**Background**
Job shops that cut sheet steel in many small orders want to punch through the night without an operator. They need an automatic sheet punching cell: a punch press with its own sheet loading, removal of parts and skeletons, and pallet store. We expect to sell 25 a year.

**Goals**
- Punch with 220 kN, and make 1,000 strokes of 5 mm a minute in thin sheet.
- Handle sheets up to 3000 × 1500 × 8 mm (280 kg), and reach their whole area without regripping.
- Move the sheet at 80 m/min lengthwise and 50 m/min across.
- Change between at least 18 tools unaided, each usable at any angle.
- Lift out large parts. Sort small ones, up to 400 × 400 mm, into at least three containers of 280 kg. Stack skeletons up to 2 t.
- Store at least 120 pallets carrying 3 t each. Loads are up to 100 mm high, and 300 mm on 45 of the places.
- Leave the underside of coated sheet unscratched.

**Constraints**
- Floor space 40 × 20 m against the hall's rear wall, with 6.5 m clear height. Two hall columns, 400 mm square and 20 m apart, stand in the storage area.
- Pallets are the trade's system pallets: 4200 × 1500 × 90 mm, 260 kg.
- Customers keep their tools: punches 77.5 mm long with a 20 mm shank, dies 60 mm in diameter and 18 mm high.
- Supply: 400 V three-phase, 80 kVA; air at 6 bar.
- Guarding distances to ISO 13855.
- Factory cost: aim for €900,000 a cell.
- Our works has printing, folding, turning, milling up to 2 m, welding, grinding, laser and plasma cutting, and assembly. Suppliers offer castings, forgings, mouldings, extrusions, gears, heat treatment and all usual automation components.

---

## What the sheet and the punch ask for

Three loads size the cell: 220 kN between punch and die, a 280 kg sheet moved fast, and 3,260 kg of laden pallet. The sheet also sets the travels. X gets 3250 mm and Y 1710, which includes driving forward to change tools.

| Choice | Taken | Alternative, and why it loses |
|---|---|---|
| Press frame | C-frame | A portal opening 3.2 m (sheet plus travel) bends less, but its front leg stands where small parts leave |
| Punch drive | Hydraulic with accumulators | A direct electric drive needs 220 kN × 0.4 m/s = 88 kW, more than the whole supply |
| Tool storage | Row of holders beside the sheet clamps | A turret of 18 tools at 125 pitch is two discs over 0.7 m across with a drive of their own; the row uses X and Y |
| Pallets to the loader | Two rail carts | Driven rollers need many drives over a 9.3 m run; a cart needs one |
| Store | Two rows, one crane between | One row needs about ten bays, 45 m; the site has 40 |

## A throat deep enough for 1500 mm

The throat ends 2270 behind the punch. With Y fully back, the cross rail still clears it by 87.

At the throat's end the upper arm carries 220 kN × 2.27 m = 499 kNm. Cheeks, flange and deck give I = 6.5 × 10⁹ mm⁴, so 21 MPa at the throat's edge and 28 MPa at the top. Stiffness governs: both arms and the back together open by an estimated 1.8 mm at full force. What that does to the die clearance, and fatigue at the throat's corners, is still to be worked out.

At 25 a year a frame casting would need a huge pattern. We weld 50 mm S355 cheeks, each from four plates, so only the throat plate needs 100 mm corner radii. The frames are too large for our mill, so rail seats are scraped after welding.

## Pushing 220 kN and holding the die

The piston is 115 in diameter with a 35 tail: 9,425 mm² × 25 MPa = 235 kN. Its housing bears up against the head plate, so the screws that hold it up don't carry the punch force; those of its cap do, and need a sum for preload and fatigue.

The die must sink 16 to let clamps pass and rise 22 to meet the tool holders. A 1:4 wedge does this. On a plain slope, 220 kN would push back with 55 kN before friction, against a 39 kN cylinder. A flat at working height removes that thrust and takes the load at 66 MPa.

Punch and die each turn through 12:1 gearing: 9 Nm × 12 × 0.95 = 103 Nm, at 330 rpm.

## Twenty-one tools and five clamps on one rail

An aluminium rail carries 26 stations at 125 pitch. Five hold 8 kN clamps; 21 hold cassettes that hang on two pins and lift off by hand. Spring arms grip die, stripper and punch ring. At 525 a year, with undercuts, the cassettes are printed rather than moulded.

With the heaviest sheet on it, each table overhangs its bed with roughly 6 kNm. Two rails 180 apart take this as push and pull, about 11 kN on each of three block pairs, against 49.5 kN rated.

## Lifting sheets, parts and skeletons

The loader runs along an 11.56 m box beam, which sags about 1.1 mm under 1 t at mid-span and 4 mm over the far cart. Each of its 48 cups has its own cylinder and valve, so the same frame lifts sheets and single parts. At least 24 cups cover a full sheet: 24 × 265 N = 6.4 kN against 2.7 kN.

Small parts drop through a flap onto a belt and into four bins on a carousel. A tilting arm pulls the skeleton onto a scissor stacker.

## What the main axes need and have

Moving masses are estimates.

| Axis | Needs | Has, rated |
|---|---|---|
| X | 0.5 t | 3.8 kN, 7.6 m/s² |
| Y, two motors | 2 t | 7.6 kN, 3.8 m/s² |
| Loader travel | 1 t | 2.1 kN, 2.1 m/s² |
| Loader lift | 6.5 kN | 12.2 kN |
| Cart lift, lowest | 35 kN | 254 kN ÷ 5.2 leverage = 49 kN |
| Stacker lift, lowest | 25 kN | 254 kN ÷ 5.2 = 49 kN |
| Gripper tilt | 1.7 kNm | 11.3 kN × 0.23 m = 2.6 kNm |
| Gripper pull | 0.8 kN at friction 0.3 | 1.8 kN |
| Crane hoist, two motors | 38 kN | 42.6 kN |
| Pallet puller | 32 kN × friction | 7.5 kN, so friction below 0.23 |

X, Y, loader, gripper traverse and hoist share one rail size, one rack module and one pinion. That serves the cost aim.

## Materials and processes at 25 cells a year

| Pieces | Material | Process, and what it asks |
|---|---|---|
| Frame plates | S355 | Sawn or cut, welded; straight edges outside the throat |
| Scissor arms | S355 | Cut from 40 plate, jig-drilled; all four in a lift alike |
| Beds, beams, carts, most of the store | S235 | Sawn bar and tube, jig-drilled, welded |
| Head housing | Ductile iron | Sand-cast round a core, then turned |
| Stripper holder | Cast steel | Investment-cast with its slots, then bored |
| Ram, die holder, gears | 42CrMo4 | Turned, gears hobbed; hardened, fits ground |
| Wedges; counter wedges, bushes | 42CrMo4; phosphor bronze | Milled or turned; unlike metals slide |
| Punches, dies | Tool steel O1 | Turned, hardened, ground |
| Tool rail, suction frame | 6061-T6 | Sawn, drilled; light moving parts |
| Moving tables | Stainless 304 | Sawn tube and cut sheet |
| Cassettes | PA12 | Powder-printed, spring arms in the layers |
| Covers | DC01, 2 mm | Cut and folded |

Servos, gearboxes, guides, all cylinders but the ram's, pumps, conveyors, brush plates, pallets and guard panels are bought.

## Power to things that travel

Energy chains serve the cross rail, loader, gripper and hoist. Each cart pays out cable from a sprung reel; the crane draws from a conductor line. Each rack-drive servo has one hybrid cable. Oil for the press clamps runs in a chain of its own along X, then shares the cross rail's.

## Building and servicing it

Carts and store go up first, then crane, fence, stacker, hydraulic unit and beam supports. In the press, the die station precedes the head. The die plate has 1 mm of play in its screws: it is set to the punch's axis on a mandrel, then dowelled. The cross rail passes sideways through the throat before the moving tables and covers go on. Beam, loader, gripper, carousel, console and wiring follow. A screwed panel in the nose comes off to reach the punch's rotation drive.

## Check against the brief

| Target | Verdict |
|---|---|
| 220 kN | To be tested: the cylinder gives 235 kN, but the die adapter bridges a 78 bore with a 12 floor, and the 50 die plate spans the 520 between the cheeks. The head plate, also 50, sees about 160 MPa beside its 220 bore (110 kN × 174 mm on 280 × 50 mm, ends free to turn). Fatigue of all three must be calculated first, and each thickened or ribbed where it fails |
| 1,000 strokes/min | Pump flow met: 74 of 90 l/min, up to 75 kN at 80 bar; valve response to be tested |
| Sheet size and mass | Met: clamps open 10.5 mm; lifting forces above |
| Whole area, no regripping | Missed: about 127 mm in from the edge is lost at each clamp. Question to the buyer: may parts stay clear of the clamps, or is a slide for each, to draw it back while the other four hold, worth its cost? |
| 80 and 50 m/min | Met: 100 and 60 |
| 18 tools, any angle | Met: 21 |
| Customers' tools | Seats fit; to be tested: keyways, punch neck and grip grooves |
| Large parts | Each cup is switched alone; grip on cut-out parts to be tested |
| Small parts, three containers | Four bins, met; two full neighbours, 280 kg each at 587 mm, put 2.3 kNm on the carousel's 3 kNm bearing; to be tested: a 400 mm square that turns is 566 across, on a 490 wide flap |
| 2 t of skeletons | Met on lifting force |
| 120 places, 45 tall | Met: 148 and 54, with 130 and 350 mm above the pallets |
| 3 t pallets | Carts' lifting force met; to be tested: pallet friction, and hoist racks at 19 kN a pinion |
| No scratches | Missed as drawn: brushes carry the sheet, but the die's top is level with it, and 3 to 6 mm above the brushes before and behind it. For coated sheet the wedge must sink the die 7 mm before each move: 88 mm each way at 160 mm/s, about 1.1 s a hit. Nibbling can't wait for that and still slides on the die; its marks, and the sag of thin sheet onto the sunk die, are to be tested |
| Site | Met: 35.4 × 17.4 m, 5.6 m high; gaps of 655 and 1,645 mm between the shelves take the columns |
| 80 kVA, air at 6 bar | To be tested: 50 and 30 kVA are allotted to the two main cabinets. Air pressure met: cups and air cylinders are 6 bar types |
| ISO 13855 | Missed on the right: for a 0.25 s stop the three-beam barrier needs 1,250 mm, and passes about 870 from the gripper's traverse motor. A curtain like the front one, with full-height mirrors, must replace it before release, 50 mm further out: that needs 608, and the traverse's energy chain passes at about 590. The model still has the three-beam barrier, not this curtain. The front curtain has 640 and needs 608; the stop time is to be tested |
| Night without an operator | Not shown: the run ends when no bin has room left, at 280 kg each, or the stacker holds 2 t; the hours to that must be reckoned for the buyer's jobs |
| €900,000 | Not costed, which must be done before release; served by welded stock, shared drives and repeated pieces |

Other trade-offs: the suction frame stops only 11 mm from the stripper holder. This stays open: the travel's 40 mm rubber buffers may give more than that in an overrun, so a stiffer stop or a wider gap is needed. Racks run open inside the guards. A fully laden inner frame of the front row presses on the floor with 0.95 MPa even if its sill spreads the load evenly (16 × 32 kN on 300 × 1800 mm), so each hall's slab needs checking.

design.py (build123d, millimetres) builds the pieces and their assembly, and ends with product, the parts list, where each made piece names the folder of its shop programs. Its other words: bodies: what moves as one, the first standing still; joins: how the copies of a body hold; joints: a tree, each at 0 in the pose drawn; loops: pins that close a linkage; couples: gears, screws, belts and cables; followers: pushed along until they touch; cables: drawn only; order: each copy with the way it comes from, and how far; show: about six seconds of the product at work; stands: false if it is held, hung or bolted down; mounted: what a wall, door or bench holds; beside: lies by the product; yearly: how many are made in a year; spec: the ratings, loads, sizes and flows of such a product; drives: what moves each axis; tools: tool points with their payload. Part 1 of 9:

FILE: design.py
"""Automated sheet punching cell: C-frame punch press, gantry loader, two lift carts, skeleton unloader and pallet store.

The origin is on the floor under the punch. x runs along the loader's beam, y into the throat of the press.
"""

import functools
import math
from collections import defaultdict, namedtuple
from contextlib import contextmanager

from build123d import *


Size = namedtuple("Size", "x y z wall", defaults=[0])  # centred on x and y, standing on z = 0
Round = namedtuple("Round", "d z wall", defaults=[0])
Spot = namedtuple("Spot", "x y z", defaults=[0])
Thread = namedtuple("Thread", "pitch core clear head key")
Jack = namedtuple("Jack", "bore rod closed stroke pin eye")

ORIGIN, SIDES = (0, 0, 0), (-1, 1)
RIGHT, LEFT, BACK, FRONT, UP, DOWN = (1, 0, 0), (-1, 0, 0), (0, 1, 0), (0, -1, 0), (0, 0, 1), (0, 0, -1)
STANDING, CUT = (Align.CENTER, Align.CENTER, Align.MIN), Mode.SUBTRACT

# Materials and finishes
STEEL, S355, SHEET_STEEL, STAINLESS = "mild steel S235", "structural steel S355", "steel DC01", "stainless steel 304"
C45, ALLOY_STEEL, TOOL_STEEL, BRONZE = "steel C45", "alloy steel 42CrMo4", "tool steel O1", "phosphor bronze"
ALUMINIUM, ALUMINIUM_SHEET, GALVANISED = "aluminium 6061-T6", "aluminium 5052-H32", "galvanised steel DX51D"
WHITE, PALE, GREY, DARK, BLACK = "#f1f2f5 paint", "#c9ccd0 paint", "#77797b paint", "#3b3c3e paint", "#18191a paint"
BLUE, BRIGHT_BLUE, YELLOW, RED = "#143a66 paint", "#1d5796 paint", "#e6c217 paint", "#c0281e paint"

# Screws, guides, racks and servo drives
METRIC = {3: Thread(0.5, 2.5, 3.4, 5.5, 2.5), 4: Thread(0.7, 3.3, 4.5, 7, 3), 5: Thread(0.8, 4.2, 5.5, 8.5, 4), 6: Thread(1, 5, 6.6, 10, 5),
          8: Thread(1.25, 6.8, 9, 13, 6), 10: Thread(1.5, 8.5, 11, 16, 8), 12: Thread(1.75, 10.2, 13.5, 18, 10),
          16: Thread(2, 14, 17.5, 24, 14), 20: Thread(2.5, 17.5, 22, 30, 17)}
FINE_THREADS, FINE_PITCH = (14, 18, 22, 24), 1.5  # ports to ISO 9974, sensors and screw-in cylinders
METRIC.update({d: Thread(FINE_PITCH, d - FINE_PITCH, None, None, None) for d in FINE_THREADS})
SCREW_LENGTHS = {3: (10,), 4: (10,), 5: (12,), 6: (10, 16), 8: (20, 30, 40), 10: (20, 70), 12: (30, 45), 16: (60,), 20: (80,)}  # those kept in stock
DRILL_POINT = 0.6  # of the drill's radius
COUNTERSINK = 2.24  # of the screw's diameter, ISO 10642
BEND_RADIUS = 1.25  # of the sheet's thickness
SKIN, ANCHOR_D = 2, 16  # covers and floor anchors
APPROACH = 400  # a piece's straight run to its place
PRESS_FIT, SHRINK_FIT, RUNNING_FIT, LEAD_IN = 0.07, 0.09, 0.06, 0.5  # the press fit is between ground faces, the shrink fit for plastic and split bushes
BUSH_FIT, BUSH_CLOSING = 0.05, 0.04  # a bronze bush is bored larger by what its fit closes it
TOOL_FIT, DOWEL_FIT = 0.03, 0.03  # the play of a ground tool in its seat, and the grip of a dowel
TUBE_CORNER = 1.5  # of the wall
KEY = Size(8, 10, 26)  # DIN 6885 A 10 x 8
KEY_SHAFT_DEPTH, KEY_HUB_DEPTH, KEY_SLIDE = 5, 3.3, 0.09  # a keyway that slides is cut to D10
RAIL_W, RAIL_H, RAIL_WAIST = 34, 29, 25  # ISO 12090 profile rail, size 35
GUIDE_H, GUIDE_GAP, GUIDE_HOLES = 48, 7.5, 50
GUIDE_BLOCK = Size(112, 70, GUIDE_H - GUIDE_GAP)
RAIL_STOP, SET_SCREW_L = Size(40, 56, 34), 16
RAIL_PITCH, RACK_PITCH = 80, 125  # the catalogue's holes, with a screw in each
RACK_W, RACK_H, PINION_D = 30, 26, 80  # to the pitch line and pitch circle
MESH = RACK_H / 2 + PINION_D / 2  # from a rack's screws to its pinion's axis
PINION_OUT, SHAFT_D, PILOT_D = 28, 32, 70
PINION_END = PINION_OUT + RACK_W
GEARBOX_D, GEARBOX_L, GEARBOX_HOLES = 130, 120, 66
GEARBOX_RATIOS = (4, 10, 32)
MOTOR_SQUARE, MOTOR_HOLES, MOTOR_FLANGE, MOTOR_SHAFT = 126, 102, 12, 24
MOTOR_LENGTH = {"Short": 180, "Long": 260, "Heavy": 400}
SOCKET_OUT, SOCKET_IN = 85, 25  # from a motor's axis and from its end
MOTOR_TORQUE = {"Short": (9, 20), "Long": (16, 32), "Heavy": (28, 50)}  # N m, rated and peak
EFFICIENCY = 0.95
DRIVE_PLATE = Size(150, 150, 20)
SHORT_SERVO = "AC servo motor 400 V 2.8 kW 9 Nm 4000 rpm with brake and absolute encoder"
LONG_SERVO = "AC servo motor 400 V 6.7 kW 16 Nm 4000 rpm with brake and absolute encoder"
HEAVY_SERVO = "AC servo motor 400 V 8.8 kW 28 Nm 3000 rpm with brake and absolute encoder"
RACK_SET = "rack and pinion set, helical, module 3, hardened and ground"

# Pivots and cylinders
PIN_D, PIN_PLAY, PIN_FLANGE_D, PIN_FLANGE, PIN_KEEPER = 40, 0.2, 78, 8, 31
EYE, FORK, SIDE_PLAY = 40, 20, 0.5  # widths of an eye or arm, of a fork's plate, and between them
PIN_GRIP = EYE + 2 * FORK + 2 * SIDE_PLAY
BUSH_D, LUG_H = 44, 60
SMALL_PIN_D, SMALL_EYE = 12, 12
SMALL_GRIP = 3 * SMALL_EYE + 2 * SIDE_PLAY
LIFT_CYLINDER = Jack(90, 50, 550, 120, PIN_D, EYE)
TILT_CYLINDER = Jack(160, 40, 808, 14, PIN_D, EYE)  # both air cylinders work from end cap to end cap
FLAP_CYLINDER = Jack(40, 16, 580, 125, SMALL_PIN_D, SMALL_EYE)
LIFT_SOLD_AS = "hydraulic cylinder 90/50 x 120, eye ends, 200 bar, with hose-burst valve and position transducer"
TILT_SOLD_AS = "air cylinder 160 x 14, eye ends, long rod, 6 bar, with pilot check valves and two position switches"
FLAP_SOLD_AS = "air cylinder 40 x 125, eye ends, long rod, 6 bar, with two position switches"

# C-frame of the press
PASS_LINE = 950  # the sheet's underside
CHEEK, CHEEK_GAP = 50, 520
CHEEK_X, FRAME_HALF = (CHEEK_GAP + CHEEK) / 2, CHEEK_GAP / 2 + CHEEK
FRAME_NOSE, ARM_ROOT, THROAT_END, TAIL_ROOT, FRAME_END = -200, 2000, 2270, 3200, 3720
FRAME_BOTTOM, THROAT_BOTTOM, THROAT_TOP, DECK_LEVEL, FRAME_TOP = 120, 690, 1290, 1810, 1930
THROAT_RADIUS = 100
WEB_YS, ARM_WEB_YS, OUTRIGGER_YS, BRACKET_YS = (2450, 3050, 3670), (780, 1500), (700, 2650), (-150, 450, 1250, 1950)
MOUNT_X, HAND_HOLE = 830, Spot(0, 300, 380)
BED_X, BED_TOP, BED_Y = 445, 767, 245
HEAD_PLATE = Size(CHEEK_GAP, 500, 50)
DIE_PLATE = Size(2 * FRAME_HALF, 920, 50)
DIE_DECK = THROAT_BOTTOM + DIE_PLATE.z
PILLARS = [(-118, 45), (118, -45)]
PLATE_DOWEL = Round(16, 80)
FRONT_TRESTLES, REAR_TRESTLES, TRESTLE_TOP = (-1500, -800), (850, 1450), 870
COVER_X = 440
STUD_ZS, STUD_YS, REAR_STUD_ZS, REAR_STUD_YS = (1380, 1860), (260, 400, 1900), (300, 1860), (2370, 2920, 3120, 3670)
LOWER_ARM_CHEEK = Size(CHEEK, ARM_ROOT - FRAME_NOSE, THROAT_BOTTOM - FRAME_BOTTOM)  # each cheek is butt-welded from four plates
UPPER_ARM_CHEEK = Size(CHEEK, ARM_ROOT - FRAME_NOSE, FRAME_TOP - THROAT_TOP)
TAIL_CHEEK = Size(CHEEK, FRAME_END - TAIL_ROOT, FRAME_TOP - FRAME_BOTTOM)
SOLE_PLATE = Size(CHEEK_GAP, 4040, 50)
FRAME_WEB = Size(CHEEK_GAP, 60, DECK_LEVEL - FRAME_BOTTOM - SOLE_PLATE.z)
FLANGE_END = WEB_YS[0] - FRAME_WEB.y / 2  # the flanges bridge the cheeks' seams and the throat's corners: 20 MPa at the seams under 220 kN
LOWER_FLANGE = Size(CHEEK_GAP, FLANGE_END - FRAME_NOSE - DIE_PLATE.y, 80)
UPPER_FLANGE = Size(CHEEK_GAP, FLANGE_END - FRAME_NOSE - HEAD_PLATE.y, 80)
TOP_DECK = Size(CHEEK_GAP, 3020, 50)
ARM_WEB = Size(CHEEK_GAP, 50, DECK_LEVEL - THROAT_TOP - UPPER_FLANGE.z)
OUTRIGGER = Size(1900, 200, 60)
GUIDE_BED = Size(250, 3670, 80)
APRON = Size(2 * BED_X - GUIDE_BED.x, 880, 30)
APRON_TOP = 760
BED_END, BED_END_Z, BED_BOSS, BED_BOSS_X = Size(2 * BED_X + GUIDE_BED.x, 20, 50), 742, 65, 300  # a bar ties the beds' front ends; its bosses stand before the inner rails
BED_COVER, BED_COVER_FALL, BED_COVER_SCREWS = Size(100, 860, 30), 10, 450  # between the two rails of a bed, under the saddle
FRONT_TRESTLE_POST = Size(60, 40, TRESTLE_TOP - APRON_TOP, 5)
TRESTLE_BAR = Size(484, 60, 20)
COVER_STUD = Round(25, COVER_X - SKIN - FRAME_HALF)
NOSE_STUD = Round(25, 28)

# Punching head
RAM_D, PISTON_D, TAIL_D = 80, 115, 35  # 235 kN at 250 bar
RAM_NOSE, PISTON_Z, PISTON_H, RAM_END, RAM_KEY_Z = 1041, 1410, 43, 1640, 1580
RAM_RANGE = (-40, 22)  # the working stroke, and up to let go of the punch
HOUSING_D, HOUSING_FLANGE_D, HOUSING_FLANGE, HOUSING_H, HOUSING_PCD = 220, 320, 40, 240, 270
HOUSING_Z = THROAT_TOP - HOUSING_FLANGE
CAP_Z, CAP_H, CAP_RIM, CAP_SPIGOT, CAP_PCD = HOUSING_Z + HOUSING_H, 50, 36, 15, 170
RAM_BUSH_D, RAM_BUSH_H, RAM_BUSH_FLANGE, BUSH_SEAL_ZS = 95, 120, 6, (10, 102)
PISTON_RELIEF, PISTON_SEAL_Z = Round(103, 12), 22  # the relief keeps the lower port open at the end of the stroke
RELEASE_CHAMBER, RELEASE_PORT_Z, RELEASE_INLET_Z, RELEASE_BORE = (22, 96), 26, 68, 24  # the oil way to the punch clamp, up the bush
PORT, SMALL_PORT, SPOT_FACE, HOSE_END_L = 22, 14, 2, 30
CAP_PORT_Z, HOUSING_PORT_Z = CAP_RIM / 2, RAM_BUSH_H + 8
SEAL_W, SEAL_DEPTH, SEAL_LIP, SEAL_SQUEEZE = 6, 3, 1.4, 0.9  # the squeeze is on the diameter
WHEEL_BEARING = Round(80, 16, 15)  # 6010
GEAR_MODULE, WHEEL_TEETH, PINION_TEETH, GEAR_W, BACKLASH = 3, 90, 30, 30, 0.15
GEAR_CENTRES = GEAR_MODULE * (WHEEL_TEETH + PINION_TEETH) / 2
WHEEL_D = GEAR_MODULE * (WHEEL_TEETH + 2)
RAM_WHEEL_Z, RAM_HUB, WHEEL_HUB_D = 1548, (-24, 62), 50.02
ROTATION_PLATE = DRIVE_PLATE._replace(x=CHEEK_GAP - 2 * GEAR_CENTRES)
ENCODER_Z = 1700
HOLDER, HOLDER_FLANGE = Size(140, 217, 136), Size(168, 217, 24)  # the stripper holder
HOLDER_RECESS, HOLDER_RECESS_Z, SPRAY_BAR = Size(14, 70, 44), 50, Size(116, 24, 22)
HOLDER_Z, HOLDER_BACK, HOLDER_ROOF, STRIPPER_ROD_Y = 984, 92, 42, 78
CATCH_Y, CATCH_Z = 20.5, 27.5  # the plungers bear behind the stripper's middle, and push it home
STRIPPER_Z, STRIPPER_STROKE = 978, 28  # down to the die
STRIPPER_SOLD_AS = "hydraulic screw-in cylinder 25/20 x 30, single-acting with a 400 N return spring, 200 bar"
PUNCH_Z, PUNCH_L, PUNCH_D, SHANK_D, RING_D, RING_Z = 982, 77.5, 16, 20, 70, 1029
PUNCH_COLLAR_D, PUNCH_NECK_D, PUNCH_NECK_ZS = 30, 18.4, (4, 9)  # the neck from the ram's nose
TOOL_KEY, TOOL_KEY_Y, TOOL_KEY_PROUD, TOOL_KEYWAY = Round(6, 16), 26.5, 6, 6.1  # a pin in the ram and one in the adapter turn the tools
CLAMP_SEAT_D, CLAMP_SEAT_H, COLLET_D = 40, 30, SHANK_D - 0.08
PUNCH_CLAMP_SOLD_AS = "tool clamping unit 20 x 40 x 30 with spring collet clip, holds 25 kN, released by oil at 80 bar through its back"
VALVE_AT = Spot(0, 440, THROAT_TOP + UPPER_FLANGE.z)
VALVE_BLOCK = Size(400, 150, 80)
ACCUMULATOR_XS = (-125, 125)
VALVE_PORTS = {"A": (17, -1, 55), "B": (-17, -1, 55), "P": (-60, 1, 30), "T": (24, 1, 48)}  # x, face and z
VALVE_FACE = {"P": (0, 0), "A": (10.3, 15.1), "B": (-10.3, 15.1), "T": (23.8, 26.2)}  # ISO 4401-05, from port P
VALVE_PORT_D, VALVE_HOLES, VALVE_Y, SERVO_VALVE = 11, (54, 46), 16.7, Size(110, 70, 90)
ENCODER_BRACKET = Size(CHEEK_GAP / 2 + 30, 60, 20)

# Die station and parts flap
DIE_D, DIE_H, DIE_TOP, DIE_SEAT = 60, 18, PASS_LINE, 8  # a die of size 1; it stays at this height while a sheet is punched
DIE_GROOVE, DIE_CATCH_Z, DIE_CATCH_L = (9, 15), 3.5, 12
DIE_CLEARANCE, ADAPTER_D, ADAPTER_H = 0.3, 100, 20
ADAPTER_Z = DIE_TOP - DIE_H + DIE_SEAT - ADAPTER_H
SPINDLE_D, SLUG_BORE, DIE_WHEEL_Z, DIE_BUSH_D, THRUST_H = 100, 78, 600, 112, 8
DIE_COLLAR_D, SPINDLE_TAIL = 130, 54
DIE_BLOCK = Size(280, 150, 50)
DIE_BLOCK_Z, PILLAR_D, DIE_WHEEL_BORE = 830, 25, SPINDLE_D
DIE_CLIP_Z, DIE_CLIP = DIE_BLOCK_Z - 3.6, Round(96.5, 3)  # DIN 471, with a groove 0.15 wider and 0.6 of end play
DIE_RANGE = (-16, 22)  # sunk to let a clamp or a formed shape pass, and raised to the cassette
DIE_PINION_W = GEAR_W + DIE_RANGE[1] - DIE_RANGE[0]
WEDGE_SLOPE, WEDGE_W, WEDGE_X, WEDGE_MID, WEDGE_SHOE = 4, 30, 77, 50, 120
WEDGE_DWELL, SHOE_LAND = 70, 60  # these flats set the die's working height, and take the punch force at 66 MPa with no side thrust
WEDGE_RANGE = (WEDGE_SLOPE * DIE_RANGE[0] - SHOE_LAND, WEDGE_SLOPE * DIE_RANGE[1] + WEDGE_DWELL - SHOE_LAND)
WEDGE_NOSE, WEDGE_HEEL = WEDGE_RANGE[0] + 20, WEDGE_RANGE[1] + 70  # the yoke's screw stays clear of the die holder
WEDGE_CYLINDER = Spot(0, WEDGE_HEEL + 176, DIE_DECK + 42)
WEDGE_SOLD_AS = "hydraulic cylinder 50/25 x 230, foot-mounted, 200 bar, with lock valve and position transducer"
FLAP, FLAP_TOP, DIE_OPENING_D = Size(490, 610, 5), ADAPTER_Z + ADAPTER_H, DIE_COLLAR_D + 4  # flap and throat table close round the die holder
FLAP_HINGE, FLAP_ARM, CONVEYOR_W = Spot(200, -26, 905), 250, 500
FLAP_FOOT = Spot(236, FLAP_HINGE.y - FLAP_ARM, FLAP_HINGE.z - FLAP_CYLINDER.closed - FLAP_CYLINDER.stroke)  # level with the rod right out, 30 degrees down with it in
WEDGE_YOKE = Size(2 * WEDGE_X + WEDGE_W, 30, 70)
SLUG_DUCT, DUCT_SOCKET, EXTRACTOR_H = Round(100, 172, 3), Round(132, 16), 230
SPOUT, SPOUT_Z = Size(80, 380, 70, 3), 150  # the extractor blows the slugs through it onto their conveyor

# Conveyors for parts and slugs
CONVEYOR_AT, CONVEYOR_SKEW, CONVEYOR_L = Spot(-42, -1040, APRON_TOP - APRON.z), -5, 1000  # from the middle of the flap to the middle of the first bin
CONVEYOR_DROP, CONVEYOR_DRUM, CONVEYOR_SIDE, HANGER_YS = 150, 60, 20, (0, 280)
SLUG_CONVEYOR_AT, SLUG_TROUGH = Spot(0, -490), Size(0, 300, 170, 4)
SLUG_PATH = ((-280, 100), (1700, 265), (2000, 520), (2350, 520))  # (x, z) of its underside; the neck lies behind the stacker
SLUG_LEG_XS, SLUG_FOOT, SLUG_BIN_AT = (-180, 1480), Size(100, 440, 10), Spot(2560, -420)
SLUG_BELT_TOP, CLEAT_PITCH = 150, 150
DRIP_PAN = Size(1520, 640, 20, 3)  # it catches the oil under neck and bin
SLUG_SOLD_AS = "hinged steel belt chip conveyor 300 x 2630, swan neck, on two legs, with drip pan and gearmotor 400 V 0.25 kW"

# Y axis, cross rail and tool rail
Y_RANGE, X_RANGE = (-640, 1070), (-1875, 1375)  # fully forward a cassette stands in the head; sheets are loaded with the last one left of it
Y_BLOCKS, Y_RACK_AT = (-810, -150, 670), Spot(BED_X + GUIDE_BED.x / 2, 1160, 713)
Y_GAUGE = 180  # two rails under each saddle take the table's overhang as push and pull
SADDLE_X, SADDLE_Y, SADDLE_Z = 460, 60, BED_TOP + GUIDE_H
CROSS_RAIL = Spot(-70, 988, 962)  # its middle and underside
X_GUIDE_ZS, X_RACK_Z, X_BLOCKS = (992, 1142), 1027, (-1400, 0, 1400)
TOOL_RAIL_AT = Spot(190, 765, 957)
STATION_PITCH, STATIONS, CLAMP_STATIONS = 125, range(-11, 15), (-9, -7, 5, 10, 12)
TOOL_REACH, JAW_REACH, JAW_BITE = 115, 268, 13  # from the tool rail's face, and back to the sheet's edge, which lies 140 ahead of the tools
CASSETTE = Size(100, 20, 112)
CASSETTE_Z, CASSETTE_ARM, CASSETTE_TIP, CASSETTE_BARB = 964, 5, -24, 2  # a tool pulls out at about 50 N
CASSETTE_FORKS, CASSETTE_RIB_W = ((54, CASSETTE_Z, 12), (70, 1004, 14), (60, 1033, -9)), 4  # groove, height and rib (up or down) for die, stripper and ring
CLAMP_W, CLAMP_ROOF, CLAMP_SCREW_Z, JAW_STROKE, LOWER_JAW = 72, 55, 27, 9, 5
CLAMP_MOUTH, SHEET_STOP_T, SHEET_STOP_W = 28, 12, 50
CLAMP_SOLD_AS = "short-stroke screw-in cylinder 32 x 16, hydraulic, single-acting with spring return, 100 bar"
WORK = Size(3000, 1500, 1.5)
HITS = ((-500, 300), (-1100, 600))  # where the axes stand for two holes
WORK_AT = Spot(260, -250, PASS_LINE)
ON_SHEET = WORK.z + 0.1 - STRIPPER_STROKE  # where the stripper stands for a stroke
Y_RAIL = 3660
Y_RACK = 1800
X_RAIL = 6400
X_RACK = 3360
SADDLE = Size(300, 2160, 30)
CROSS_RAIL_HALF = Size(3150, 250, 200, 8)
RAIL_BULKHEAD = Size(20, CROSS_RAIL_HALF.y, CROSS_RAIL_HALF.z)
MOTOR_BAY_FLOOR = Size(DRIVE_PLATE.x, CROSS_RAIL_HALF.y - DRIVE_PLATE.z, 12)  # a second one is its roof
X_RAIL_SEAT = Size(X_RAIL / 2, 40, 40)
RAIL_FOOT = Size(SADDLE.x, 410, 20)
RAIL_RISER = Size(120, 200, CROSS_RAIL.z - SADDLE_Z - SADDLE.z - RAIL_FOOT.z, 8)
RAIL_COVER_L = 2166
TOOL_RAIL = Size(3380, 20, 220)
X_RACK_SEAT, X_RACK_PADS = Size(200, 50, 25), (1.5, 3.5, 5.5, 7.5, 9.5, 12.5)  # in screw pitches from the middle, clear of the guide blocks
STATION_PIN, STATION_PIN_HEAD, STATION_PIN_PITCH, STATION_PIN_Z = Round(10, 10), Round(16, 5), 60, 1066  # a cassette hangs on two by its keyholes
KEYHOLE_DROP, KEYHOLE_PLAY, KEYHOLE_BARB = 30, 0.3, 0.7  # it is pressed down past the barbs, and lifted off by hand
LATCH_ARM, LATCH_L, LATCH_TIP, LATCH_SLIT = 2, 16, 3.5, 1.2  # the latches end under the pin, which sits in a solid seat
CASSETTE_BOW = Size(CASSETTE.x, 14, 36, 10)

# Tables
TABLE_Y, TABLE_DEPTH, TABLE_GAP = -280, 1440, 265
TABLE_Z = SADDLE_Z + SADDLE.z
PANELS = {"Narrow": 915, "Wide": 1220}
TABLE_PANELS = {-1: ("Narrow", "Narrow", "Wide"), 1: ("Narrow", "Narrow", "Narrow")}
TUFT_D, TUFT_PITCH, TUFT_PROUD = 26, 152, 3
STRIP, STRIP_ROWS = Size(490, 1160, 90, 3), 7
STRIP_TOP, FRONT_STRIP_Y, REAR_STRIP_Y, REAR_STRIP_L, REAR_STRIP_H = PASS_LINE - 2 * TUFT_PROUD, -1200, 782, 1556, 145
LEFT_TABLE_EDGE = Size(sum(PANELS[p] for p in TABLE_PANELS[-1]), 40, 100, 3)
RIGHT_TABLE_EDGE = Size(sum(PANELS[p] for p in TABLE_PANELS[1]), 40, 100, 3)
TABLE_JOIST = Size(40, TABLE_DEPTH - 80, 100, 3)
TABLE_BEARER = Size(SADDLE.x, TABLE_JOIST.y, 15)
TABLE_SCREW_XS, TABLE_SCREW_PITCH = (400, 590), 800  # the inner ones are reached through the guide bed
BRUSH_BEARER, BRUSH_PLATE_T = Size(40, TABLE_JOIST.y, 40, 2), 8
TABLE_LIP = Round(90, RIGHT_TABLE_EDGE.x, 3)  # the skeleton slides off over it

# Covers and side box of the press
COVER_BOTTOM, COVER_TOP, REAR_COVER_BOTTOM = 1270, 2010, 150
NOSE_X, NOSE_Y, NOSE_BREAK, NOSE_SEAM, DOOR_SEAM = 385, -230, 200, 300, 170
REAR_COVER_W = 750
SIDE_BOX, SIDE_CABINET = Size(720, 860, 450), Size(720, 460, 1536)
SIDE_BOX_AT, SIDE_BOX_WAYS = Spot(-815, 3330, 1550), (-280, 340)
BOARD, BOARD_HOLES = Size(120, 80, 1.6), (110, 70)
CABINET_PLINTH = Size(SIDE_CABINET.x, SIDE_CABINET.y + 160, 10)
SIDE_BOX_FLOOR = Size(SIDE_BOX.x, SIDE_BOX.y, 4)

# Hydraulic unit
POWER_UNIT = Size(800, 1050, 570)
POWER_UNIT_AT = Spot(-1670, 235, 110)
TANK, TANK_AT, PUMP_AT, COOLER_AT = Size(380, 800, 480), Spot(170, 0), Spot(-190, -180), Spot(-200, 390)
VALVE_BANK, VALVE_BANK_Y, BANK_PORTS = Size(240, 200, 70), 290, 8
POWER_UNIT_BASE = Size(POWER_UNIT.x - 2 * SKIN, POWER_UNIT.y, 12)
POWER_UNIT_SKIRT, POWER_UNIT_FEET = 60, [(x, y) for x in (-290, 290) for y in (-250, 440)]  # the feet stand back under the skirt
POWER_UNIT_FRONT = Size(POWER_UNIT.x, SKIN, POWER_UNIT.z + POWER_UNIT_SKIRT)
HATCH_SCREWS = 420

# Loader beam and its supports
BEAM = Spot(-6710, -335, 1565)  # its middle and underside
TRAVEL_RANGE, LIFT_RANGE = (-5050, 4400), (-700, 0)  # at the far end the last slat stands 11 from the stripper holder, and a sheet lands in all five clamps
TRAVEL_GUIDE_ZS, TRAVEL_RACK_X, TRAVEL_RACK_Z = (1655, 1835), -6990, 1593
BUFFER_Z = 1740
COLUMN_AT = Spot(-9115, 165)  # midway between the carts
REAR_COLUMN_AT, REAR_BASE_YS, REAR_ARM_Z = Spot(-2900, 2450), (-335, 2190, 2620), 1615  # behind the run of the tables
TROUGH, TROUGH_AT, TROUGH_BRACKETS = Size(10900, 280, 225), Spot(-7110, -60), (1140, 10)  # the brackets' pitch and count
TRAVEL_LINK, TRAVEL_BAR = Size(100, 240, 70, 14), Size(30, 240, 8)  # a link's pitch, width, height and side plate, and its cross bars
TRAVEL_BEND, TRAVEL_BEND_X, TRAVEL_SAG, TRAVEL_RUNS = 235, -10100, 16, (1300, 1300)  # radius and place of the bend, the upper run's fall in degrees, and the lower and upper lengths drawn in links
TRAVEL_CHAIN_SOLD_AS = "gliding energy chain 70 x 240, pitch 100, radius 235, in its aluminium guide trough, for 9.5 m of travel"
LIFTING_EYE_XS = (-9260, -3640)
BEAM_HALF = Size(5780, 250, 350, 10)  # two lengths, butt-welded
TRAVEL_RAIL = 11520
TRAVEL_RACK = 9650
BEAM_VENTS = [Spot(-1207 + x, 0, 1724) for x in range(-85, 86, 34)]
BUFFER_BLOCK = Size(250, 60, 70)
TROUGH_BRACKET = Size(100, 450, 50, 6)
COLUMN = Size(250, 250, 1460, 10)
COLUMN_BASE, BASE_ANCHORS = Size(400, 500, 20), (330, 420)
COLUMN_HEAD = Size(250, 750, 60)
BEAM_SOLE = Size(250, 210, 25)
BEAM_PAD = Size(400, 25, 300)
COLUMN_FOOT = Size(150, 1840, 300, 8)
FOOT_PAD = Size(120, 160, COLUMN_BASE.z)
REAR_BASE = Size(790, 320, 20)  # three anchor tabs lie across under girder and column
REAR_GIRDER = Size(500, 2700, 400, 8)
GIRDER_CAP = Size(REAR_GIRDER.x, 8, REAR_GIRDER.z)
REAR_COLUMN = Size(400, 400, 1880, 10)
REAR_ARM = Size(250, 2395, 250, 10)
REAR_ARM_FLANGE = Size(400, 40, 300)

# Loader carriage and mast
MAST_AT = Spot(-6040, -716, 1320)
CARRIAGE_Y, CARRIAGE_T = -548, 20  # the front of its plate
CARRIAGE_LEFT, CARRIAGE_RIGHT, CARRIAGE_STEP = -1020, 130, -240  # from the mast's middle
CARRIAGE_LOW, CARRIAGE_TOP = 1420, 1905
CARRIAGE_WAIST = TRAVEL_RACK_Z - MESH + DRIVE_PLATE.y / 2
TRAVEL_BLOCKS, TRAVEL_DRIVE_X, STRIKER_X = (-910, 0), -580, -6560
LIFT_BLOCK_ZS, LIFT_GUIDE_X, LIFT_DRIVE_Z = (1480, 1850), 80, 1760
HOOD_Z, HOOD_H = 1380, 540
HOOD_PLAN = [(CARRIAGE_LEFT - SKIN, CARRIAGE_T), (CARRIAGE_LEFT - SKIN, -340), (-320, -500), (20, -500), (20, -440)]  # from the mast's middle and the plate's front
CHAIN_ARCH, CHAIN_ARCH_AT, CHAIN_H, CHAIN_W, CHAIN_LINK = Round(420, 720), Spot(-6190, -912, 1730), 50, 130, 60
CHAIN_ARM_X = -6560
CHAIN_DRIVER = Size(8, 160, 100)
STRIKER = Size(340, 50, 50)
HOOD_STAY_AT = Spot(-215, 0, 1450)
HOOD_STAY = Round(25, -HOOD_PLAN[2][1] - SKIN)
MAST = Size(250, 200, 1820, 6)
MAST_CAP = Size(MAST.x, MAST.y, 5)
MAST_FOOT = Size(MAST.x, 380, 20)
LIFT_RAIL_SEAT = Size(18 * RAIL_PITCH, 50, 20)  # end to end, these two bars also seat the loader's travel and the crane's hoist
LIFT_RACK_SEAT = Size(11 * RACK_PITCH, 25, 30)
LIFT_RAIL = 1400
LIFT_RACK = 1400

# Suction frame
SUCTION = Spot(-6480, -800, 1180)  # its middle, and the underside of its long tubes
SLAT_PITCH, SLAT_COUNT = 100, 40
SLAT_Y = -45  # the sheet's rear edge stands 50 clear of the slats, for the clamps of the press
CUP_ROWS, CLOSE_ROWS = (-645, -215, 215, 645), (105, 325, 535)
CUP_SLATS = {**dict.fromkeys((1, 5, 11, 15, 20, 25, 28, 31), CUP_ROWS), **dict.fromkeys((35, 37), CUP_ROWS + CLOSE_ROWS), 39: (CLOSE_ROWS[-1], CUP_ROWS[-1])}  # close together beside the punch, for small parts
CUPS = [(k, y) for k, ys in CUP_SLATS.items() for y in sorted(ys)]
CUPS_DOWN = [(k, CUP_ROWS[0]) for k in (1, 11, 25, 37)]  # each cup is lowered and evacuated by a valve of its own
CUP_D, CUP_DROP, CUP_STROKE, CUP_BARREL, CUP_BORE, CUP_ROD = 100, 70, 50, Round(24, 76), 20, 10
STRINGER_Y, CROSS_TUBE_XS = 430, (-1940, -1300, -660, 640, 1300, 1940)
TERMINAL, TERMINAL_SLATS, TERMINAL_Y, TERMINAL_PORTS = Size(150, 70, 45), (5, 15, 18, 22, 27, 32), -550, (18, 8)  # the ports' pitch and count
LOOP_SLATS = (5, 15, 22, 27)
FRAME_RAIL_AT = Spot(-1260, -290)  # its holes fall on the first three cross tubes
CUP_SOLD_AS = "vacuum suction cup 100 mm, nitrile, 265 N, on an air cylinder 20 x 50 with spring return, built-in ejector and check valve, M24 body, 6 bar"
WEDGE_HOOD, WEDGE_HOOD_X, WEDGE_HOOD_LOW = Size(1380, 480, 160), 570, 30
STRINGER = Size(3960, 80, 100, 4)
CROSS_TUBE = Size(80, 2 * STRINGER_Y - STRINGER.y, STRINGER.z, 6)
SLAT = Size(70, 1490, 30, 2)
CUP_SLAT = Size(SLAT.x, SLAT.y, SLAT.z, 6)
FRAME_DECK = Size(1250, 500, 20)
VALVE_DECK = Size(WEDGE_HOOD.x + 30, WEDGE_HOOD.y - 2 * SKIN, 10)

# Floor rails and running gear
CART_GAUGE, CART_WHEELBASE, RAILS_START = 3170, 1500, -2820
RAIL_TOP, TREAD_D, AXLE_D = 40, 160, 40
AXLE_Z, CHASSIS_TOP = RAIL_TOP + TREAD_D / 2, 170
SIDE_PLATE_IN, AXLE_OUT = 85, 190  # from a rail's middle
WHEEL_IN, FLANGE_PLAY = 35, 4  # from a rail's middle to a wheel's back, and between flange and rail
BEARING_SOLD_AS = "flange bearing unit, oval, 40 mm bore, sealed, 30 kN"
GEARMOTORS = {  # catalogue name; rated and peak pull at the rail, N; speed, mm/s
    "Cart": ("hollow-shaft bevel gearmotor 400 V 1.5 kW 1430 rpm, 40:1, with shrink disc, brake and encoder", 4500, 8000, 300),
    "Crane": ("hollow-shaft bevel servo gearmotor 400 V 5 kW 3000 rpm, 15:1, with shrink disc, brake and encoder", 2700, 5400, 1667),
}
RAIL_BASE = Size(130, 5560, 10)
RAIL_HEAD = Size(40, RAIL_BASE.y, RAIL_TOP - RAIL_BASE.z)  # stitch-welded to the base
WHEEL_STOP = Size(40, 25, 100)

# Scissor lifts
PIVOT_Z, ROLLER_D = CHASSIS_TOP + LUG_H, 2 * LUG_H
LANE = (EYE + 2 * SIDE_PLAY) / 2  # from a track's middle to each arm's
CART_ARM, STACKER_ARM, ARM_END, ARM_MIDDLE = 1200, 2200, 50, 70
ROLLER_RUN, HOLD_DOWN_LAP, CART_TRACK_W = 220, 50, 150
LEVER_RISE, TIE_FROM_END, FOOT_PLAY = 190, {"Cart": 100, "Stacker": 150}, 2
TORQUE_TUBE_AT, CYLINDER_BACK = {"Cart": 130, "Stacker": 500}, {"Cart": 620, "Stacker": 1033}  # from the fixed pivot; the stacker's cylinders run out at its top height
HOLD_DOWN, NOSE_ROLLER = Size(25, 350, 190), Round(80, 32)
NOSE_ROLLER_Z = (CART_TRACK_W + HOLD_DOWN.x - PIN_GRIP - NOSE_ROLLER.z) / 2  # from the arm's face

# Carts
NEAR_CART, FAR_CART = Spot(-6850, -820, 340), Spot(-11380, 1200, 200)  # z is the rise of the scissors
CART_RUN, CART_RISES, CART_PIVOT_Y, CART_CYLINDER_X = (-1920, 7360), (180, 680), -570, 1340
PALLET, PALLET_RAMP = Size(4200, 1500, 90), Size(165, 40, 10)  # the ramps lead it onto shelves and runners
CENTRING_PIN, CENTRING_PINS = Round(30, 30), ((-1400, -720), (1400, 720))
RAW_STACK, RAW_STACK_AT, RAW_PALLET_H = Size(2750, 1500, 30), Spot(675, 0), 190
PART_STACK, PART_STACK_AT, SKID_H = Size(2460, 560, 50), Spot(0, -340), 130
CART_AXLE_TUBE = Size(CART_GAUGE - 2 * SIDE_PLATE_IN - 40, 150, 100, 8)  # a third one carries the cylinders
CART_TRACK = Size(CART_TRACK_W, CART_WHEELBASE - 200, 100, 8)
CART_SIDE_PLATE = Size(20, CART_WHEELBASE + 200, 120)
CART_TRACK_X = CART_GAUGE / 2 - SIDE_PLATE_IN + CART_TRACK.x / 2
CART_AXLE = Round(AXLE_D, CART_GAUGE + 60 + AXLE_OUT)  # sawn from ground shafting, h6
CART_TORQUE_TUBE = Size(2 * (CART_TRACK_X - LANE) - EYE, 140, 80, 12)
CART_TIE = Size(2 * (CART_TRACK_X + LANE) - EYE, 60, 60, 5)
DECK_BEAM = Size(3860, 60, 200, 5)
DECK_TRACK = Size(150, 1380, 60, 8)
DECK_JOIST = Size(60, DECK_TRACK.y, 60, 4)
CART_BOX, CABLE_REEL, REEL_AT = Size(320, 130, 140), Round(300, 110), Spot(0, 30, 190)
PALLET_SENSOR, PALLET_SENSOR_X, CARRIER_SENSOR_XS = Size(90, 50, 130), 1850, (-130, 800)
CART_BOX_X, POWER_PACK_X = 1220, -750
CART_VALVE, CART_VALVE_XS = Size(300, 110, 110), (-220, 590)  # on the far cart, which is set to the sheet's thickness for each pick
WHEEL_GUARD, WHEEL_GUARD_Z = Size(166, 160, 170, 6), 50
PALLET_POCKET, PALLET_POCKET_Y = Size(120, 50, 22), 700  # under each long edge, for the dog of the crane's puller

# Skeleton stacker
STACKER = Spot(2890, -1650, 470)  # z is the rise of the scissors
STACKER_RISES, STACKER_TRACK_X, STACKER_CYLINDER_X = (260, 540), 545, 310
STACKER_PIVOT = -STACKER_ARM / 2
STACK_FENCE_H, STACK_FENCE_FLAT, STACK_FENCE_HALF, STACK_FENCE_T = 225, 585, 2050, 4
STACK_POSTS = (("Short", Spot(745, -1360)), ("Tall", Spot(745, -2140)))
STACKER_SILL = Size(150, 2360, 100, 8)
STACKER_CROSS_SILL = Size(2 * STACKER_TRACK_X - STACKER_SILL.x, 150, 100, 8)
STACKER_TORQUE_TUBE = Size(2 * (STACKER_TRACK_X - LANE) - EYE, 140, 80, 12)
STACKER_TIE = Size(2 * (STACKER_TRACK_X + LANE) - EYE, 60, 60, 5)
STACKER_DECK_TRACK = Size(150, 4080, 60, 8)
STACKER_DECK_END, STACKER_DECK_X = Size(1600, 60, 60, 4), -100  # the deck reaches back under the table, and takes a skeleton of 1550
STACKER_EDGE = Size(60, 4200, 160, 4)
STACKER_DECK_SHEET = Size(STACKER_DECK_END.x, 1050, 4)
FENCE_RIB, FENCE_RIB_LAP = Size(62, 8, STACK_FENCE_H), 150
STACK_SENSOR, STACK_SENSOR_Y = Size(20, 45, 340), -755
SHORT_STACK_POST = Size(70, 70, 820, 4)
TALL_STACK_POST = Size(70, 70, 920, 4)
POST_FOOT = Size(90, 200, 10)

# Skeleton gripper
GRIPPER_TRACK, TRAVERSE_RANGE = Spot(5030, -1165), (-1000, 600)
ARM_PIVOT = Spot(5350, -840, 1060)
ARM = Size(2290, 720, 135)
ARM_TOP, ARM_HEEL, SPINE_Y, TILT_LEVER = 50, 70, 290, 230  # from the pivot
ARM_TILT = math.degrees(math.asin(TILT_CYLINDER.stroke / TILT_LEVER))
LINEAR_AXIS, LINEAR_SLIDER, LINEAR_STROKE = Size(2000, 80, 80), Size(200, 80, 20), 1700
PULL_AXIS_X, GRIPPER_PITCH = -1225, 260
LINEAR_AXES = {  # catalogue name; rated and peak thrust, N; speed, mm/s
    "Belt": ("toothed belt linear axis 80, stroke 1700, with servo gearmotor 400 V 1.5 kW and brake", 1800, 3600, 750),
}
ARM_HOOD_W = 820
ARM_HOOD = [(-790, 200), (-790, 310), (-300, 385), (330, 385), (330, -170)]  # from the pivot
SLEEPER = Size(1300, 200, 20)
GRIPPER_BED, GRIPPER_BED_X = GUIDE_BED._replace(x=120), 510
GRIPPER_SLIDE = Size(2 * GRIPPER_BED_X + 200, 800, 30)
GRIPPER_COLUMN = Size(300, 500, 722, 8)
GRIPPER_COLUMN_CAP = Size(300, ARM_HOOD_W - 2 * SKIN, 20)
ARM_SPINE = Size(ARM.x - 100, 80, 80, 4)
ARM_HEEL_TUBE = Size(80, 690, 80, 6)
ARM_RUNG = Size(80, 2 * SPINE_Y - 80, 10)
ARM_TIP = Size(SKIN, ARM.y, ARM.z)
ARM_STUD_XS = (-2200, -1870, -1520, -1190, -840)
GRIPPER_BAR = Size(40, 340, 40)

# Brush side tables
BRUSH_PANEL_L, BRUSH_PANEL_H, BRUSH_SCREW_Y, BRUSH_HOLE = 1140, 30, 380, 6
BRUSH_WIDTHS = {"Wide": 480, "Narrow": 240}
LEFT_SIDE_TABLE, NARROW_STRIP_X, RIGHT_SIDE_TABLE = Spot(-3880, -60), 370, Spot(3440, 1520)
PEDESTAL_PITCH = 1330
PEDESTAL = Size(400, 200, 590, 5)
PEDESTAL_NECK = Size(300, 150, 224, 5)
PEDESTAL_FOOT = Size(470, 330, 10)
PEDESTAL_CAP = Size(PEDESTAL.x, PEDESTAL.y, 10)
PEDESTAL_COVER = Size(PEDESTAL.x - 30, SKIN, PEDESTAL.z - 60)
LEFT_SIDE_RAIL = Size(40, 3 * BRUSH_PANEL_L - 80, 80, 5)
RIGHT_SIDE_RAIL = Size(40, 4 * BRUSH_PANEL_L - 80, 80, 5)
LEFT_SIDE_END = Size(730, 40, 80, 4)
RIGHT_SIDE_END = Size(480, 40, 80, 4)

# Bin carousel
BIN, BIN_FLOOR, BIN_CLEAR, BIN_RIM = Size(690, 540, 350, 3), 150, 40, 20
SORTER, SORTER_TOP = Spot(-660, -1950), 515
BIN_AT, NEXT_BIN = Spot(570, 140), 90  # from the axis, and degrees: four bins stand round it like the sails of a mill, the first under the conveyor
BIN_TURNS, BIN_LEDGE, SOCKET_PLAY = range(0, 360, NEXT_BIN), 30, 4
CORNER_OUT, CORNER_TIPS, SKIRT_T, TURNTABLE_T = 860, (290, 615), 6, 15  # the gussets between the bins' bays
SORTER_DISC, SORTER_PCD, SORTER_CORE_D, SORTER_RING_H = Round(340, 12), 300, 190, 90
SORTER_SOLD_AS = "geared servo motor 400 V 0.4 kW, 600:1, with output flange on a 3 kNm bearing, brake and encoder"
SORTER_ARM, SORTER_REACH, SORTER_HUB_TOP = Size(720, 260, 95, 3), 240, 117
SORTER_HOOD, SORTER_HOOD_AT, SORTER_HOOD_FALL = Size(380, 310, 240), Spot(-490, -285, 550), 45
BIN_END = Size(BIN.wall, BIN.y, BIN.z)
BIN_POST = Size(40, 60, 490, 3)
SORTER_POST = Round(140, SORTER_TOP - COLUMN_BASE.z - 20, 8)
SORTER_COLUMN = Round(300, SORTER_TOP - SORTER_DISC.z - BIN_FLOOR, 8)
BUTTON_PANEL, BUTTON_PANEL_AT, BUTTON_PITCH = Size(170, 50, 24), Spot(40, 0), 42

# Console
CONSOLE = Spot(440, -3795)
SCREEN, SCREEN_Z, STOP_THREAD = Size(500, 60, 350), 1090, 22
DESK, FLOOR_DUCT = Size(490, 380, 50), Size(280, 1200, 60, 4)
FOOT_SWITCH_AT, MAT_AT, DUCT_AT = Spot(470, -4030), Spot(525, -4890), Spot(560, -3020)
CONSOLE_COLUMN = Size(300, 150, 918, 4)
CONSOLE_FOOT = Size(340, 240, 10)
CONSOLE_CAP = Size(DESK.x - 10, CONSOLE_COLUMN.y, 10)  # carries desk and screen
SCREEN_POST = Size(200, 50, 422, 4)

# Pallet store
BAY, AISLE = NEAR_CART.x - FAR_CART.x, 1700  # from the middle of a row to the middle of the aisle
STORE = Spot(NEAR_CART.x + BAY / 2, CART_RUN[1])  # the middle of the front row's main block
STORE_BLOCKS = ((-17015, 1), (STORE.x, 4), (8835, 1))  # middle and number of bays; the hall's columns stand between the blocks
CART_BAYS, BRACED_BAYS, EMPTY_BAYS = (1, 2), (3, 5), (0,)
SHELF, SHELF_PITCH, CART_SHELF, FIRST_SHELF, SHELVES = Size(450, 1300, 100, 5), 220, 640, 1330, 15
TALL_PITCH, TALL_PALLETS = 2 * SHELF_PITCH, 3  # the rear row takes the raw carrier and the skids of parts, with 350 free over each pallet
GIRT_ZS = (590, 1750, 2910, 4070, 5230)
MESH_PITCH, MESH_WIRE, MESH_SCREWS, MESH_SLOT = (112, 142), 6, 3000, 16
STORE_POST = Size(250, 150, 5430, 8)
STORE_SILL = Size(300, 1800, 20)
STORE_HEAD = Size(150, 2 * AISLE + SHELF.y + 2 * STORE_POST.y, 150, 6)  # it ties both rows across the aisle
GIRT = Size(BAY - 2, 40, 60, 5)
BRACE_PAD = Size(110, 50, 120)
BRACE_SPAN = (BAY - BRACE_PAD.x, GIRT_ZS[-1] - GIRT_ZS[0] - 240)
BRACE = Size(round(math.hypot(*BRACE_SPAN) / 2) + 5, 6, 40)
STORE_TOP = STORE_SILL.z + STORE_POST.z

# Store crane
CRANE, CRANE_GAUGE, CRANE_WHEELBASE, CRANE_RAILS_START = Spot(-6300, STORE.y + AISLE), 1200, 5700, -20770
CRANE_RUN = [STORE_BLOCKS[k][0] - CRANE.x for k in (0, -1)]
HOIST_Z, HOIST_RANGE = 2845, (-2230, 1580)  # the top of the runners; the dog passes under a pallet's edge
CRANE_MAST_Y, HOIST_GUIDE_X, HOIST_RACK_X = 2550, 75, -45
CRANE_AXLE_TUBE = CART_AXLE_TUBE._replace(x=CRANE_GAUGE - 2 * SIDE_PLATE_IN - 40)
CRANE_TRACK = Size(150, CRANE_WHEELBASE - 200, 100, 8)  # a third one ties the masts
CRANE_SIDE_PLATE = Size(20, CRANE_WHEELBASE + 200, 120)
CRANE_AXLE = Round(AXLE_D, CRANE_GAUGE + 60 + AXLE_OUT)  # sawn from ground shafting, h6
CRANE_MAST = Size(250, 200, 5050, 8)
HOIST_RAIL = 4340
HOIST_RACK = 4150
HOIST_CHEEK = Size(1300, 20, 450)
HOIST_BEAM = Size(100, 2 * (CRANE_MAST_Y - 188), 150, 6)
HOIST_RUNNER = Size(1500, 100, 120, 5)
PULLER, PULLER_SLIDE, PULLER_DOG, PULLER_REACH = Size(1800, 80, 98), Size(600, 80, 20), Size(40, 80, 20), AISLE - PALLET_POCKET_Y
PULLER_SOLD_AS = "two-way telescopic pallet puller 80, stroke 1000 each way, with servo gearmotor 400 V 3 kW and brake"
TOP_GUIDE, GUIDE_PLAY = Size(BAY, 200, 80, 6), 1  # takes 7.4 kN when the puller gives its 9 kN at the top shelf
ROLLER_PLATE, ROLLER_PLATE_AT = Size(580, 120, EYE), Spot(-90, 2000, CHASSIS_TOP + CRANE_MAST.z + CRANE_TRACK.z)
STORE_MIDDLE, STORE_LENGTH = (STORE_BLOCKS[0][0] + STORE_BLOCKS[-1][0]) / 2, STORE_BLOCKS[-1][0] - STORE_BLOCKS[0][0] + BAY
CONDUCTOR, CONDUCTOR_OUT, CONDUCTOR_FEED_X = Size(STORE_LENGTH + STORE_HEAD.x, 56, 60), 300, 4900
CONDUCTOR_SLOT = Size(CONDUCTOR.x, 22, 36)
CRANE_BUFFER, BUFFER_STROKE, BUFFER_FOOT = Round(85, 500), 200, Size(260, 400, 20)  # it takes the 7.9 kJ of the laden crane at full speed with 40 kN

# Fence, light barriers and cabinets
FENCE_Y, FENCE_XS = 5800, (-13850, -9200, -4550, -3530, -1555, 420, 2395, 4370, 6345)
Panel = namedtuple("Panel", "name z screws")  # its middle's height, and the pitch of its screws
GATE, WIDE, MIDDLE, NARROW, SERVICE_DOOR = 4650, 1975, 1600, 1020, 820  # from post to post
FENCE_PANELS = {GATE: Panel("Gate panel", 1650, 400), WIDE: Panel("Fence panel", 1020, 1400), NARROW: Panel("Narrow fence panel", 1020, 1400),
                MIDDLE: Panel("Middle fence panel", 1020, 1400), SERVICE_DOOR: Panel("Service door", 1020, 1400)}
RIGHT_WING = ((0, (WIDE, WIDE, WIDE, NARROW)), (90, (SERVICE_DOOR, MIDDLE, MIDDLE, WIDE)))  # headings and panels; both wings end at the hall's rear wall
LEFT_WING_AT, LEFT_WING = Spot(FENCE_XS[0] - 4 * WIDE, FENCE_Y + 3 * WIDE), ((270, 3 * (WIDE,)), (0, 4 * (WIDE,)))
PANEL_FRAME, PANEL_GAP, PANEL_LUG, PANEL_SCREW_X, FENCE_MESH, FENCE_WIRE = 35, 40, Size(60, 6, 40), 13, (50, 290), 3  # the gap runs from a post's middle
LEFT_FENCE_AT, LEFT_FENCE = Spot(-14970, 680), ((0, (NARROW,)), (90, (NARROW, WIDE, WIDE)))
CHILLER_FENCE_AT, CHILLER_FENCE = Spot(-3400, 4630), ((90, (NARROW,)),)
INNER_FENCE_AT, INNER_FENCE = Spot(850, 3850), ((0, (SERVICE_DOOR, MIDDLE, MIDDLE)),)

GRID_AT, STOP_Z = Spot(INNER_FENCE_AT.x + SERVICE_DOOR + 2 * MIDDLE + 45, INNER_FENCE_AT.y, 200), 1400
BEAM_ZS, GATE_Y, CURTAIN_Y, GUARD_RIGHT = (300, 700, 1100), 5550, -3650, 7100
# Each light path runs from a sender, over mirrors, to a receiver; with the fences they close the cell all round
LIGHT_PATHS = ((Spot(-13700, GATE_Y), Spot(-9200, GATE_Y)), (Spot(-9030, GATE_Y), Spot(-4620, GATE_Y)),  # muted while a cart passes
               (Spot(-3420, 4450), Spot(710, 3820)),  # the second stands behind the press
               (Spot(LEFT_FENCE_AT.x, 490), Spot(LEFT_FENCE_AT.x, CURTAIN_Y + 190)),
               (Spot(GUARD_RIGHT, CURTAIN_Y + 190), Spot(6700, 1490), Spot(5010, 2340), GRID_AT))
CURTAIN = (Spot(LEFT_FENCE_AT.x, CURTAIN_Y), Spot(GUARD_RIGHT, CURTAIN_Y))  # 640 from the carousel, where ISO 13855 asks 610 for a stop in 0.25 s
DUCT_BOX, DUCT_BOX_XS = Size(250, 80, 130), (-9565, -8896)
CABINETS = {"Chiller": Spot(-4000, 5330), "Control cabinet": Spot(-2190, 5300), "Store cabinet": Spot(4340, 5450), "Air receiver": Spot(5600, 5300), "Transformer": Spot(3190, 5400)}
FENCE_POST = Size(50, 50, 1920, 5)
CABLE_DUCT = Size((FENCE_XS[-1] - FENCE_XS[0] + 65) / 4, 100, 100, 3)

# Cables and hoses
SERVO, MAINS, FEEDER, SIGNAL = (14, "#d9731a rubber"), (12, "black rubber"), (30, "black rubber"), (7, "grey rubber")
OIL, SMALL_OIL, AIR, AIR_MAIN = (26, "black rubber"), (10, "black rubber"), (8, "#26292c plastic"), (16, "#2f6fb5 plastic")
CUP_HOSE, AIR_LOOP = (6, "#1d3350 plastic"), (16, "black rubber")
PUMP_LEAD, EARTH, WATER = (17, "black rubber"), (7, "#8fb52f plastic"), (20, "#2f6fb5 rubber")
CHAIN_BAND, Y_CHAIN_BAND, SMALL_BAND = (64, "#4a443c plastic"), (56, "#77797b plastic"), (26, "#2a2a2c plastic")
CABLE_BEND, CABLE_LANE, FLOOR_RUN = 3.5, 20, 20  # bends in diameters; the pitch of a bundle, and its height on the floor
TRUNK_Y, TRUNK_X = 4300, -1300  # the bundles on the floor behind and beside the press
DECK_RUN, OVER_COVERS, RISER_X, RISER_Y = DECK_LEVEL + TOP_DECK.z + 26, COVER_TOP + 70, -COVER_X - 40, 2560
NOSE_GAP_Y, CLAMP_HOSE = -212, Spot(0, 700, 1130)
CHAIN_HEAD, CHAIN_FIXED_X = Spot(-6900, 0, 2290), -7000  # where the travel chain leaves the carriage, and its fixed end
Y_CHAIN_X, Y_CHAIN_PATH = -880, ((1370, 1110), (1990, 1290), (2300, 1200), (2300, 400), (2800, 400))  # (y, z), from the cross rail
SPARE_COIL = Spot(-1450, -560, 220)  # a turn of spare cable on the floor; z is its radius
UNLOADER_LANE_X, STACKER_LANE_X, AISLE_LANE_X = 6120, 4290, 13500
X_CHAIN_ENDS, X_CHAIN_BEND, X_CHAIN_TOP = (-1450, -1300), -3250, 1330
TRAVERSE_CHAIN_Z, TRAVERSE_CHAIN_YS = 330, (-1300, -2000, -900)  # its moving end, bend and fixed end
HOIST_CHAIN, HOIST_CHAIN_DROP = Spot(CRANE.x - 2290, CRANE.y + 700, 3800), 460  # the top of its arch, and across to its fixed leg


# ---------------------------------------------------------------- features that the pieces are built from

PIECES = {}  # each piece's entry in the product
SCREW_HOLES = defaultdict(list)  # the holes that the screwed joints ask of each piece
OPEN = []  # the piece that is being built


def listed(entry, names=()):
    """Enters a piece in the product. Its function keeps the drilled holes and the turned profile for the shop."""
    def enter(build):
        @functools.cache
        @functools.wraps(build)
        def make():
            OPEN.append(make)
            part = build()
            OPEN.pop()
            return part

        make.names = names or [build.__name__[5:].replace("_", " ").capitalize()]
        make.entry, make.holes, make.profile = entry, [], None
        if "bought" not in entry:
            entry["folder"] = build.__name__[5:]
        for name in make.names:
            PIECES[name] = {**entry, "bought": names[name]} if names else entry
        return make
    return enter


def made(material, finish, **more):
    return listed({"material": material, "finish": finish, **more})


def bought(sold_as, finish, grams, material="steel", threads=(), **more):
    """sold_as is the catalogue name, or {piece: catalogue name} where one shape is sold in several ratings."""
    entry = {"bought": sold_as, "material": material, "finish": finish, "grams": grams, "threads": list(threads), **more}
    return listed(entry, sold_as if isinstance(sold_as, dict) else ())


def stud(d, z0, z1):
    return {"male": True, "d": d, "pitch": METRIC[d].pitch, "from": [0, 0, z0], "to": [0, 0, z1]}


def facing(at, way, along=None):
    """A place whose z axis points along way."""
    return Location(Plane(at, x_dir=along or (BACK if abs(way[0]) > 0.9 else RIGHT), z_dir=way))


def row(pitch, count):
    return [pitch * (k - (count - 1) / 2) for k in range(count)]


def grid(dx, dy, nx=2, ny=2):
    return [(x, y) for x in row(dx, nx if dx else 1) for y in row(dy, ny if dy else 1)]


def polar(r, degrees):
    return r * math.cos(math.radians(degrees)), r * math.sin(math.radians(degrees))


def circle_of(d, count):
    return [polar(d / 2, 360 * (k + 0.5) / count) for k in range(count)]


def block(size, at=ORIGIN, mode=Mode.ADD):
    with Locations(*(at if isinstance(at, list) else [at])):
        Box(*size[:3], align=STANDING, mode=mode)


def rod(d, length, at=ORIGIN, way=UP, mode=Mode.ADD):
    with Locations(*(facing(p, way) for p in (at if isinstance(at, list) else [at]))):
        Cylinder(d / 2, length, align=STANDING, mode=mode)


def tube(size, along=None):
    """A hollow section, along its longest size unless told otherwise."""
    along = along or "xyz"[size.index(max(size[:3]))]
    plane, w, h = {"x": (Plane.YZ, size.y, size.z), "y": (Plane.XZ, size.x, size.z), "z": (Plane.XY, size.x, size.y)}[along]
    with BuildSketch(Plane((0, 0, size.z / 2), plane.x_dir, plane.z_dir)) as section:
        RectangleRounded(w, h, TUBE_CORNER * size.wall)
        RectangleRounded(w - 2 * size.wall, h - 2 * size.wall, (TUBE_CORNER - 1) * size.wall, mode=CUT)
    extrude(section.sketch, getattr(size, along) / 2, both=True)


def outline(points, plane):
    """A sketch through the corners; a corner's third number is its radius."""
    with BuildSketch(plane) as sketch:
        Polygon(*(p[:2] for p in points), align=None)
        for u, v, r in (p for p in points if len(p) == 3):
            fillet(sketch.vertices().sort_by_distance((u, v, 0))[0], r)
    return sketch.sketch


def plate(points, thick, plane=Plane.XY, mode=Mode.ADD):
    """A level plate stands on its plane; an upright one lies to both sides of it."""
    if abs(plane.z_dir.Z) > 0.9:
        extrude(outline(points, plane), thick, dir=UP, mode=mode)
    else:
        extrude(outline(points, plane), thick / 2, both=True, mode=mode)


def folded(points, thick, length, plane=Plane.XY):
    """Sheet bent along a line of corners; the metal lies to the left of the line."""
    inner = BEND_RADIUS * thick
    ways = [(Vector(b) - Vector(a)).normalized() for a, b in zip(points, points[1:])]
    near, far = [], []
    for point, a, b in zip(points, ways[:1] + ways, ways + ways[-1:]):
        across = Vector(point) + Vector(-a.Y - b.Y, a.X + b.X) * (thick / (1 + a.dot(b)))
        radii = [(), ()] if a is b else [(inner + thick,), (inner,)][:: 1 if a.cross(b).Z > 0 else -1]
        near.append((*point, *radii[0]))
        far.append((across.X, across.Y, *radii[1]))
    plate(near + far[::-1], length, plane)


def turned(*profile):
    """A body of revolution about z, from (diameter, z) corners."""
    OPEN[-1].profile = profile
    revolve(outline([(d / 2, z) for d, z in profile], Plane.XZ), Axis.Z)


def ring(bore, d, length, lead=LEAD_IN):
    """A turned ring with a lead-in on every edge."""
    turned((bore + 2 * lead, 0), (d - 2 * lead, 0), (d, lead), (d, length - lead), (d - 2 * lead, length),
           (bore + 2 * lead, length), (bore, length - lead), (bore, lead))


def milled_bore(d, depth, at, way=DOWN):
    """A seat with a lead-in at its mouth."""
    rod(d, depth, at, way, CUT)
    with Locations(facing(at, way)):
        Cone(d / 2 + LEAD_IN, d / 2, LEAD_IN, align=STANDING, mode=CUT)


def hole(at, along, d, depth, **more):
    return {"at": tuple(round(v, 3) for v in at), "along": tuple(round(v, 6) for v in along), "d": d, "depth": depth, **more}


def tapped(at, along, d, deep):
    return hole(at, along, METRIC[d].core, deep + 3 * METRIC[d].pitch, tap=d, tap_depth=deep, **({"pitch": FINE_PITCH} if d in FINE_THREADS else {}))


def reamed(at, along, d, depth):
    return hole(at, along, d - (0.5 if d > 13 else 0.2), depth, ream=d)
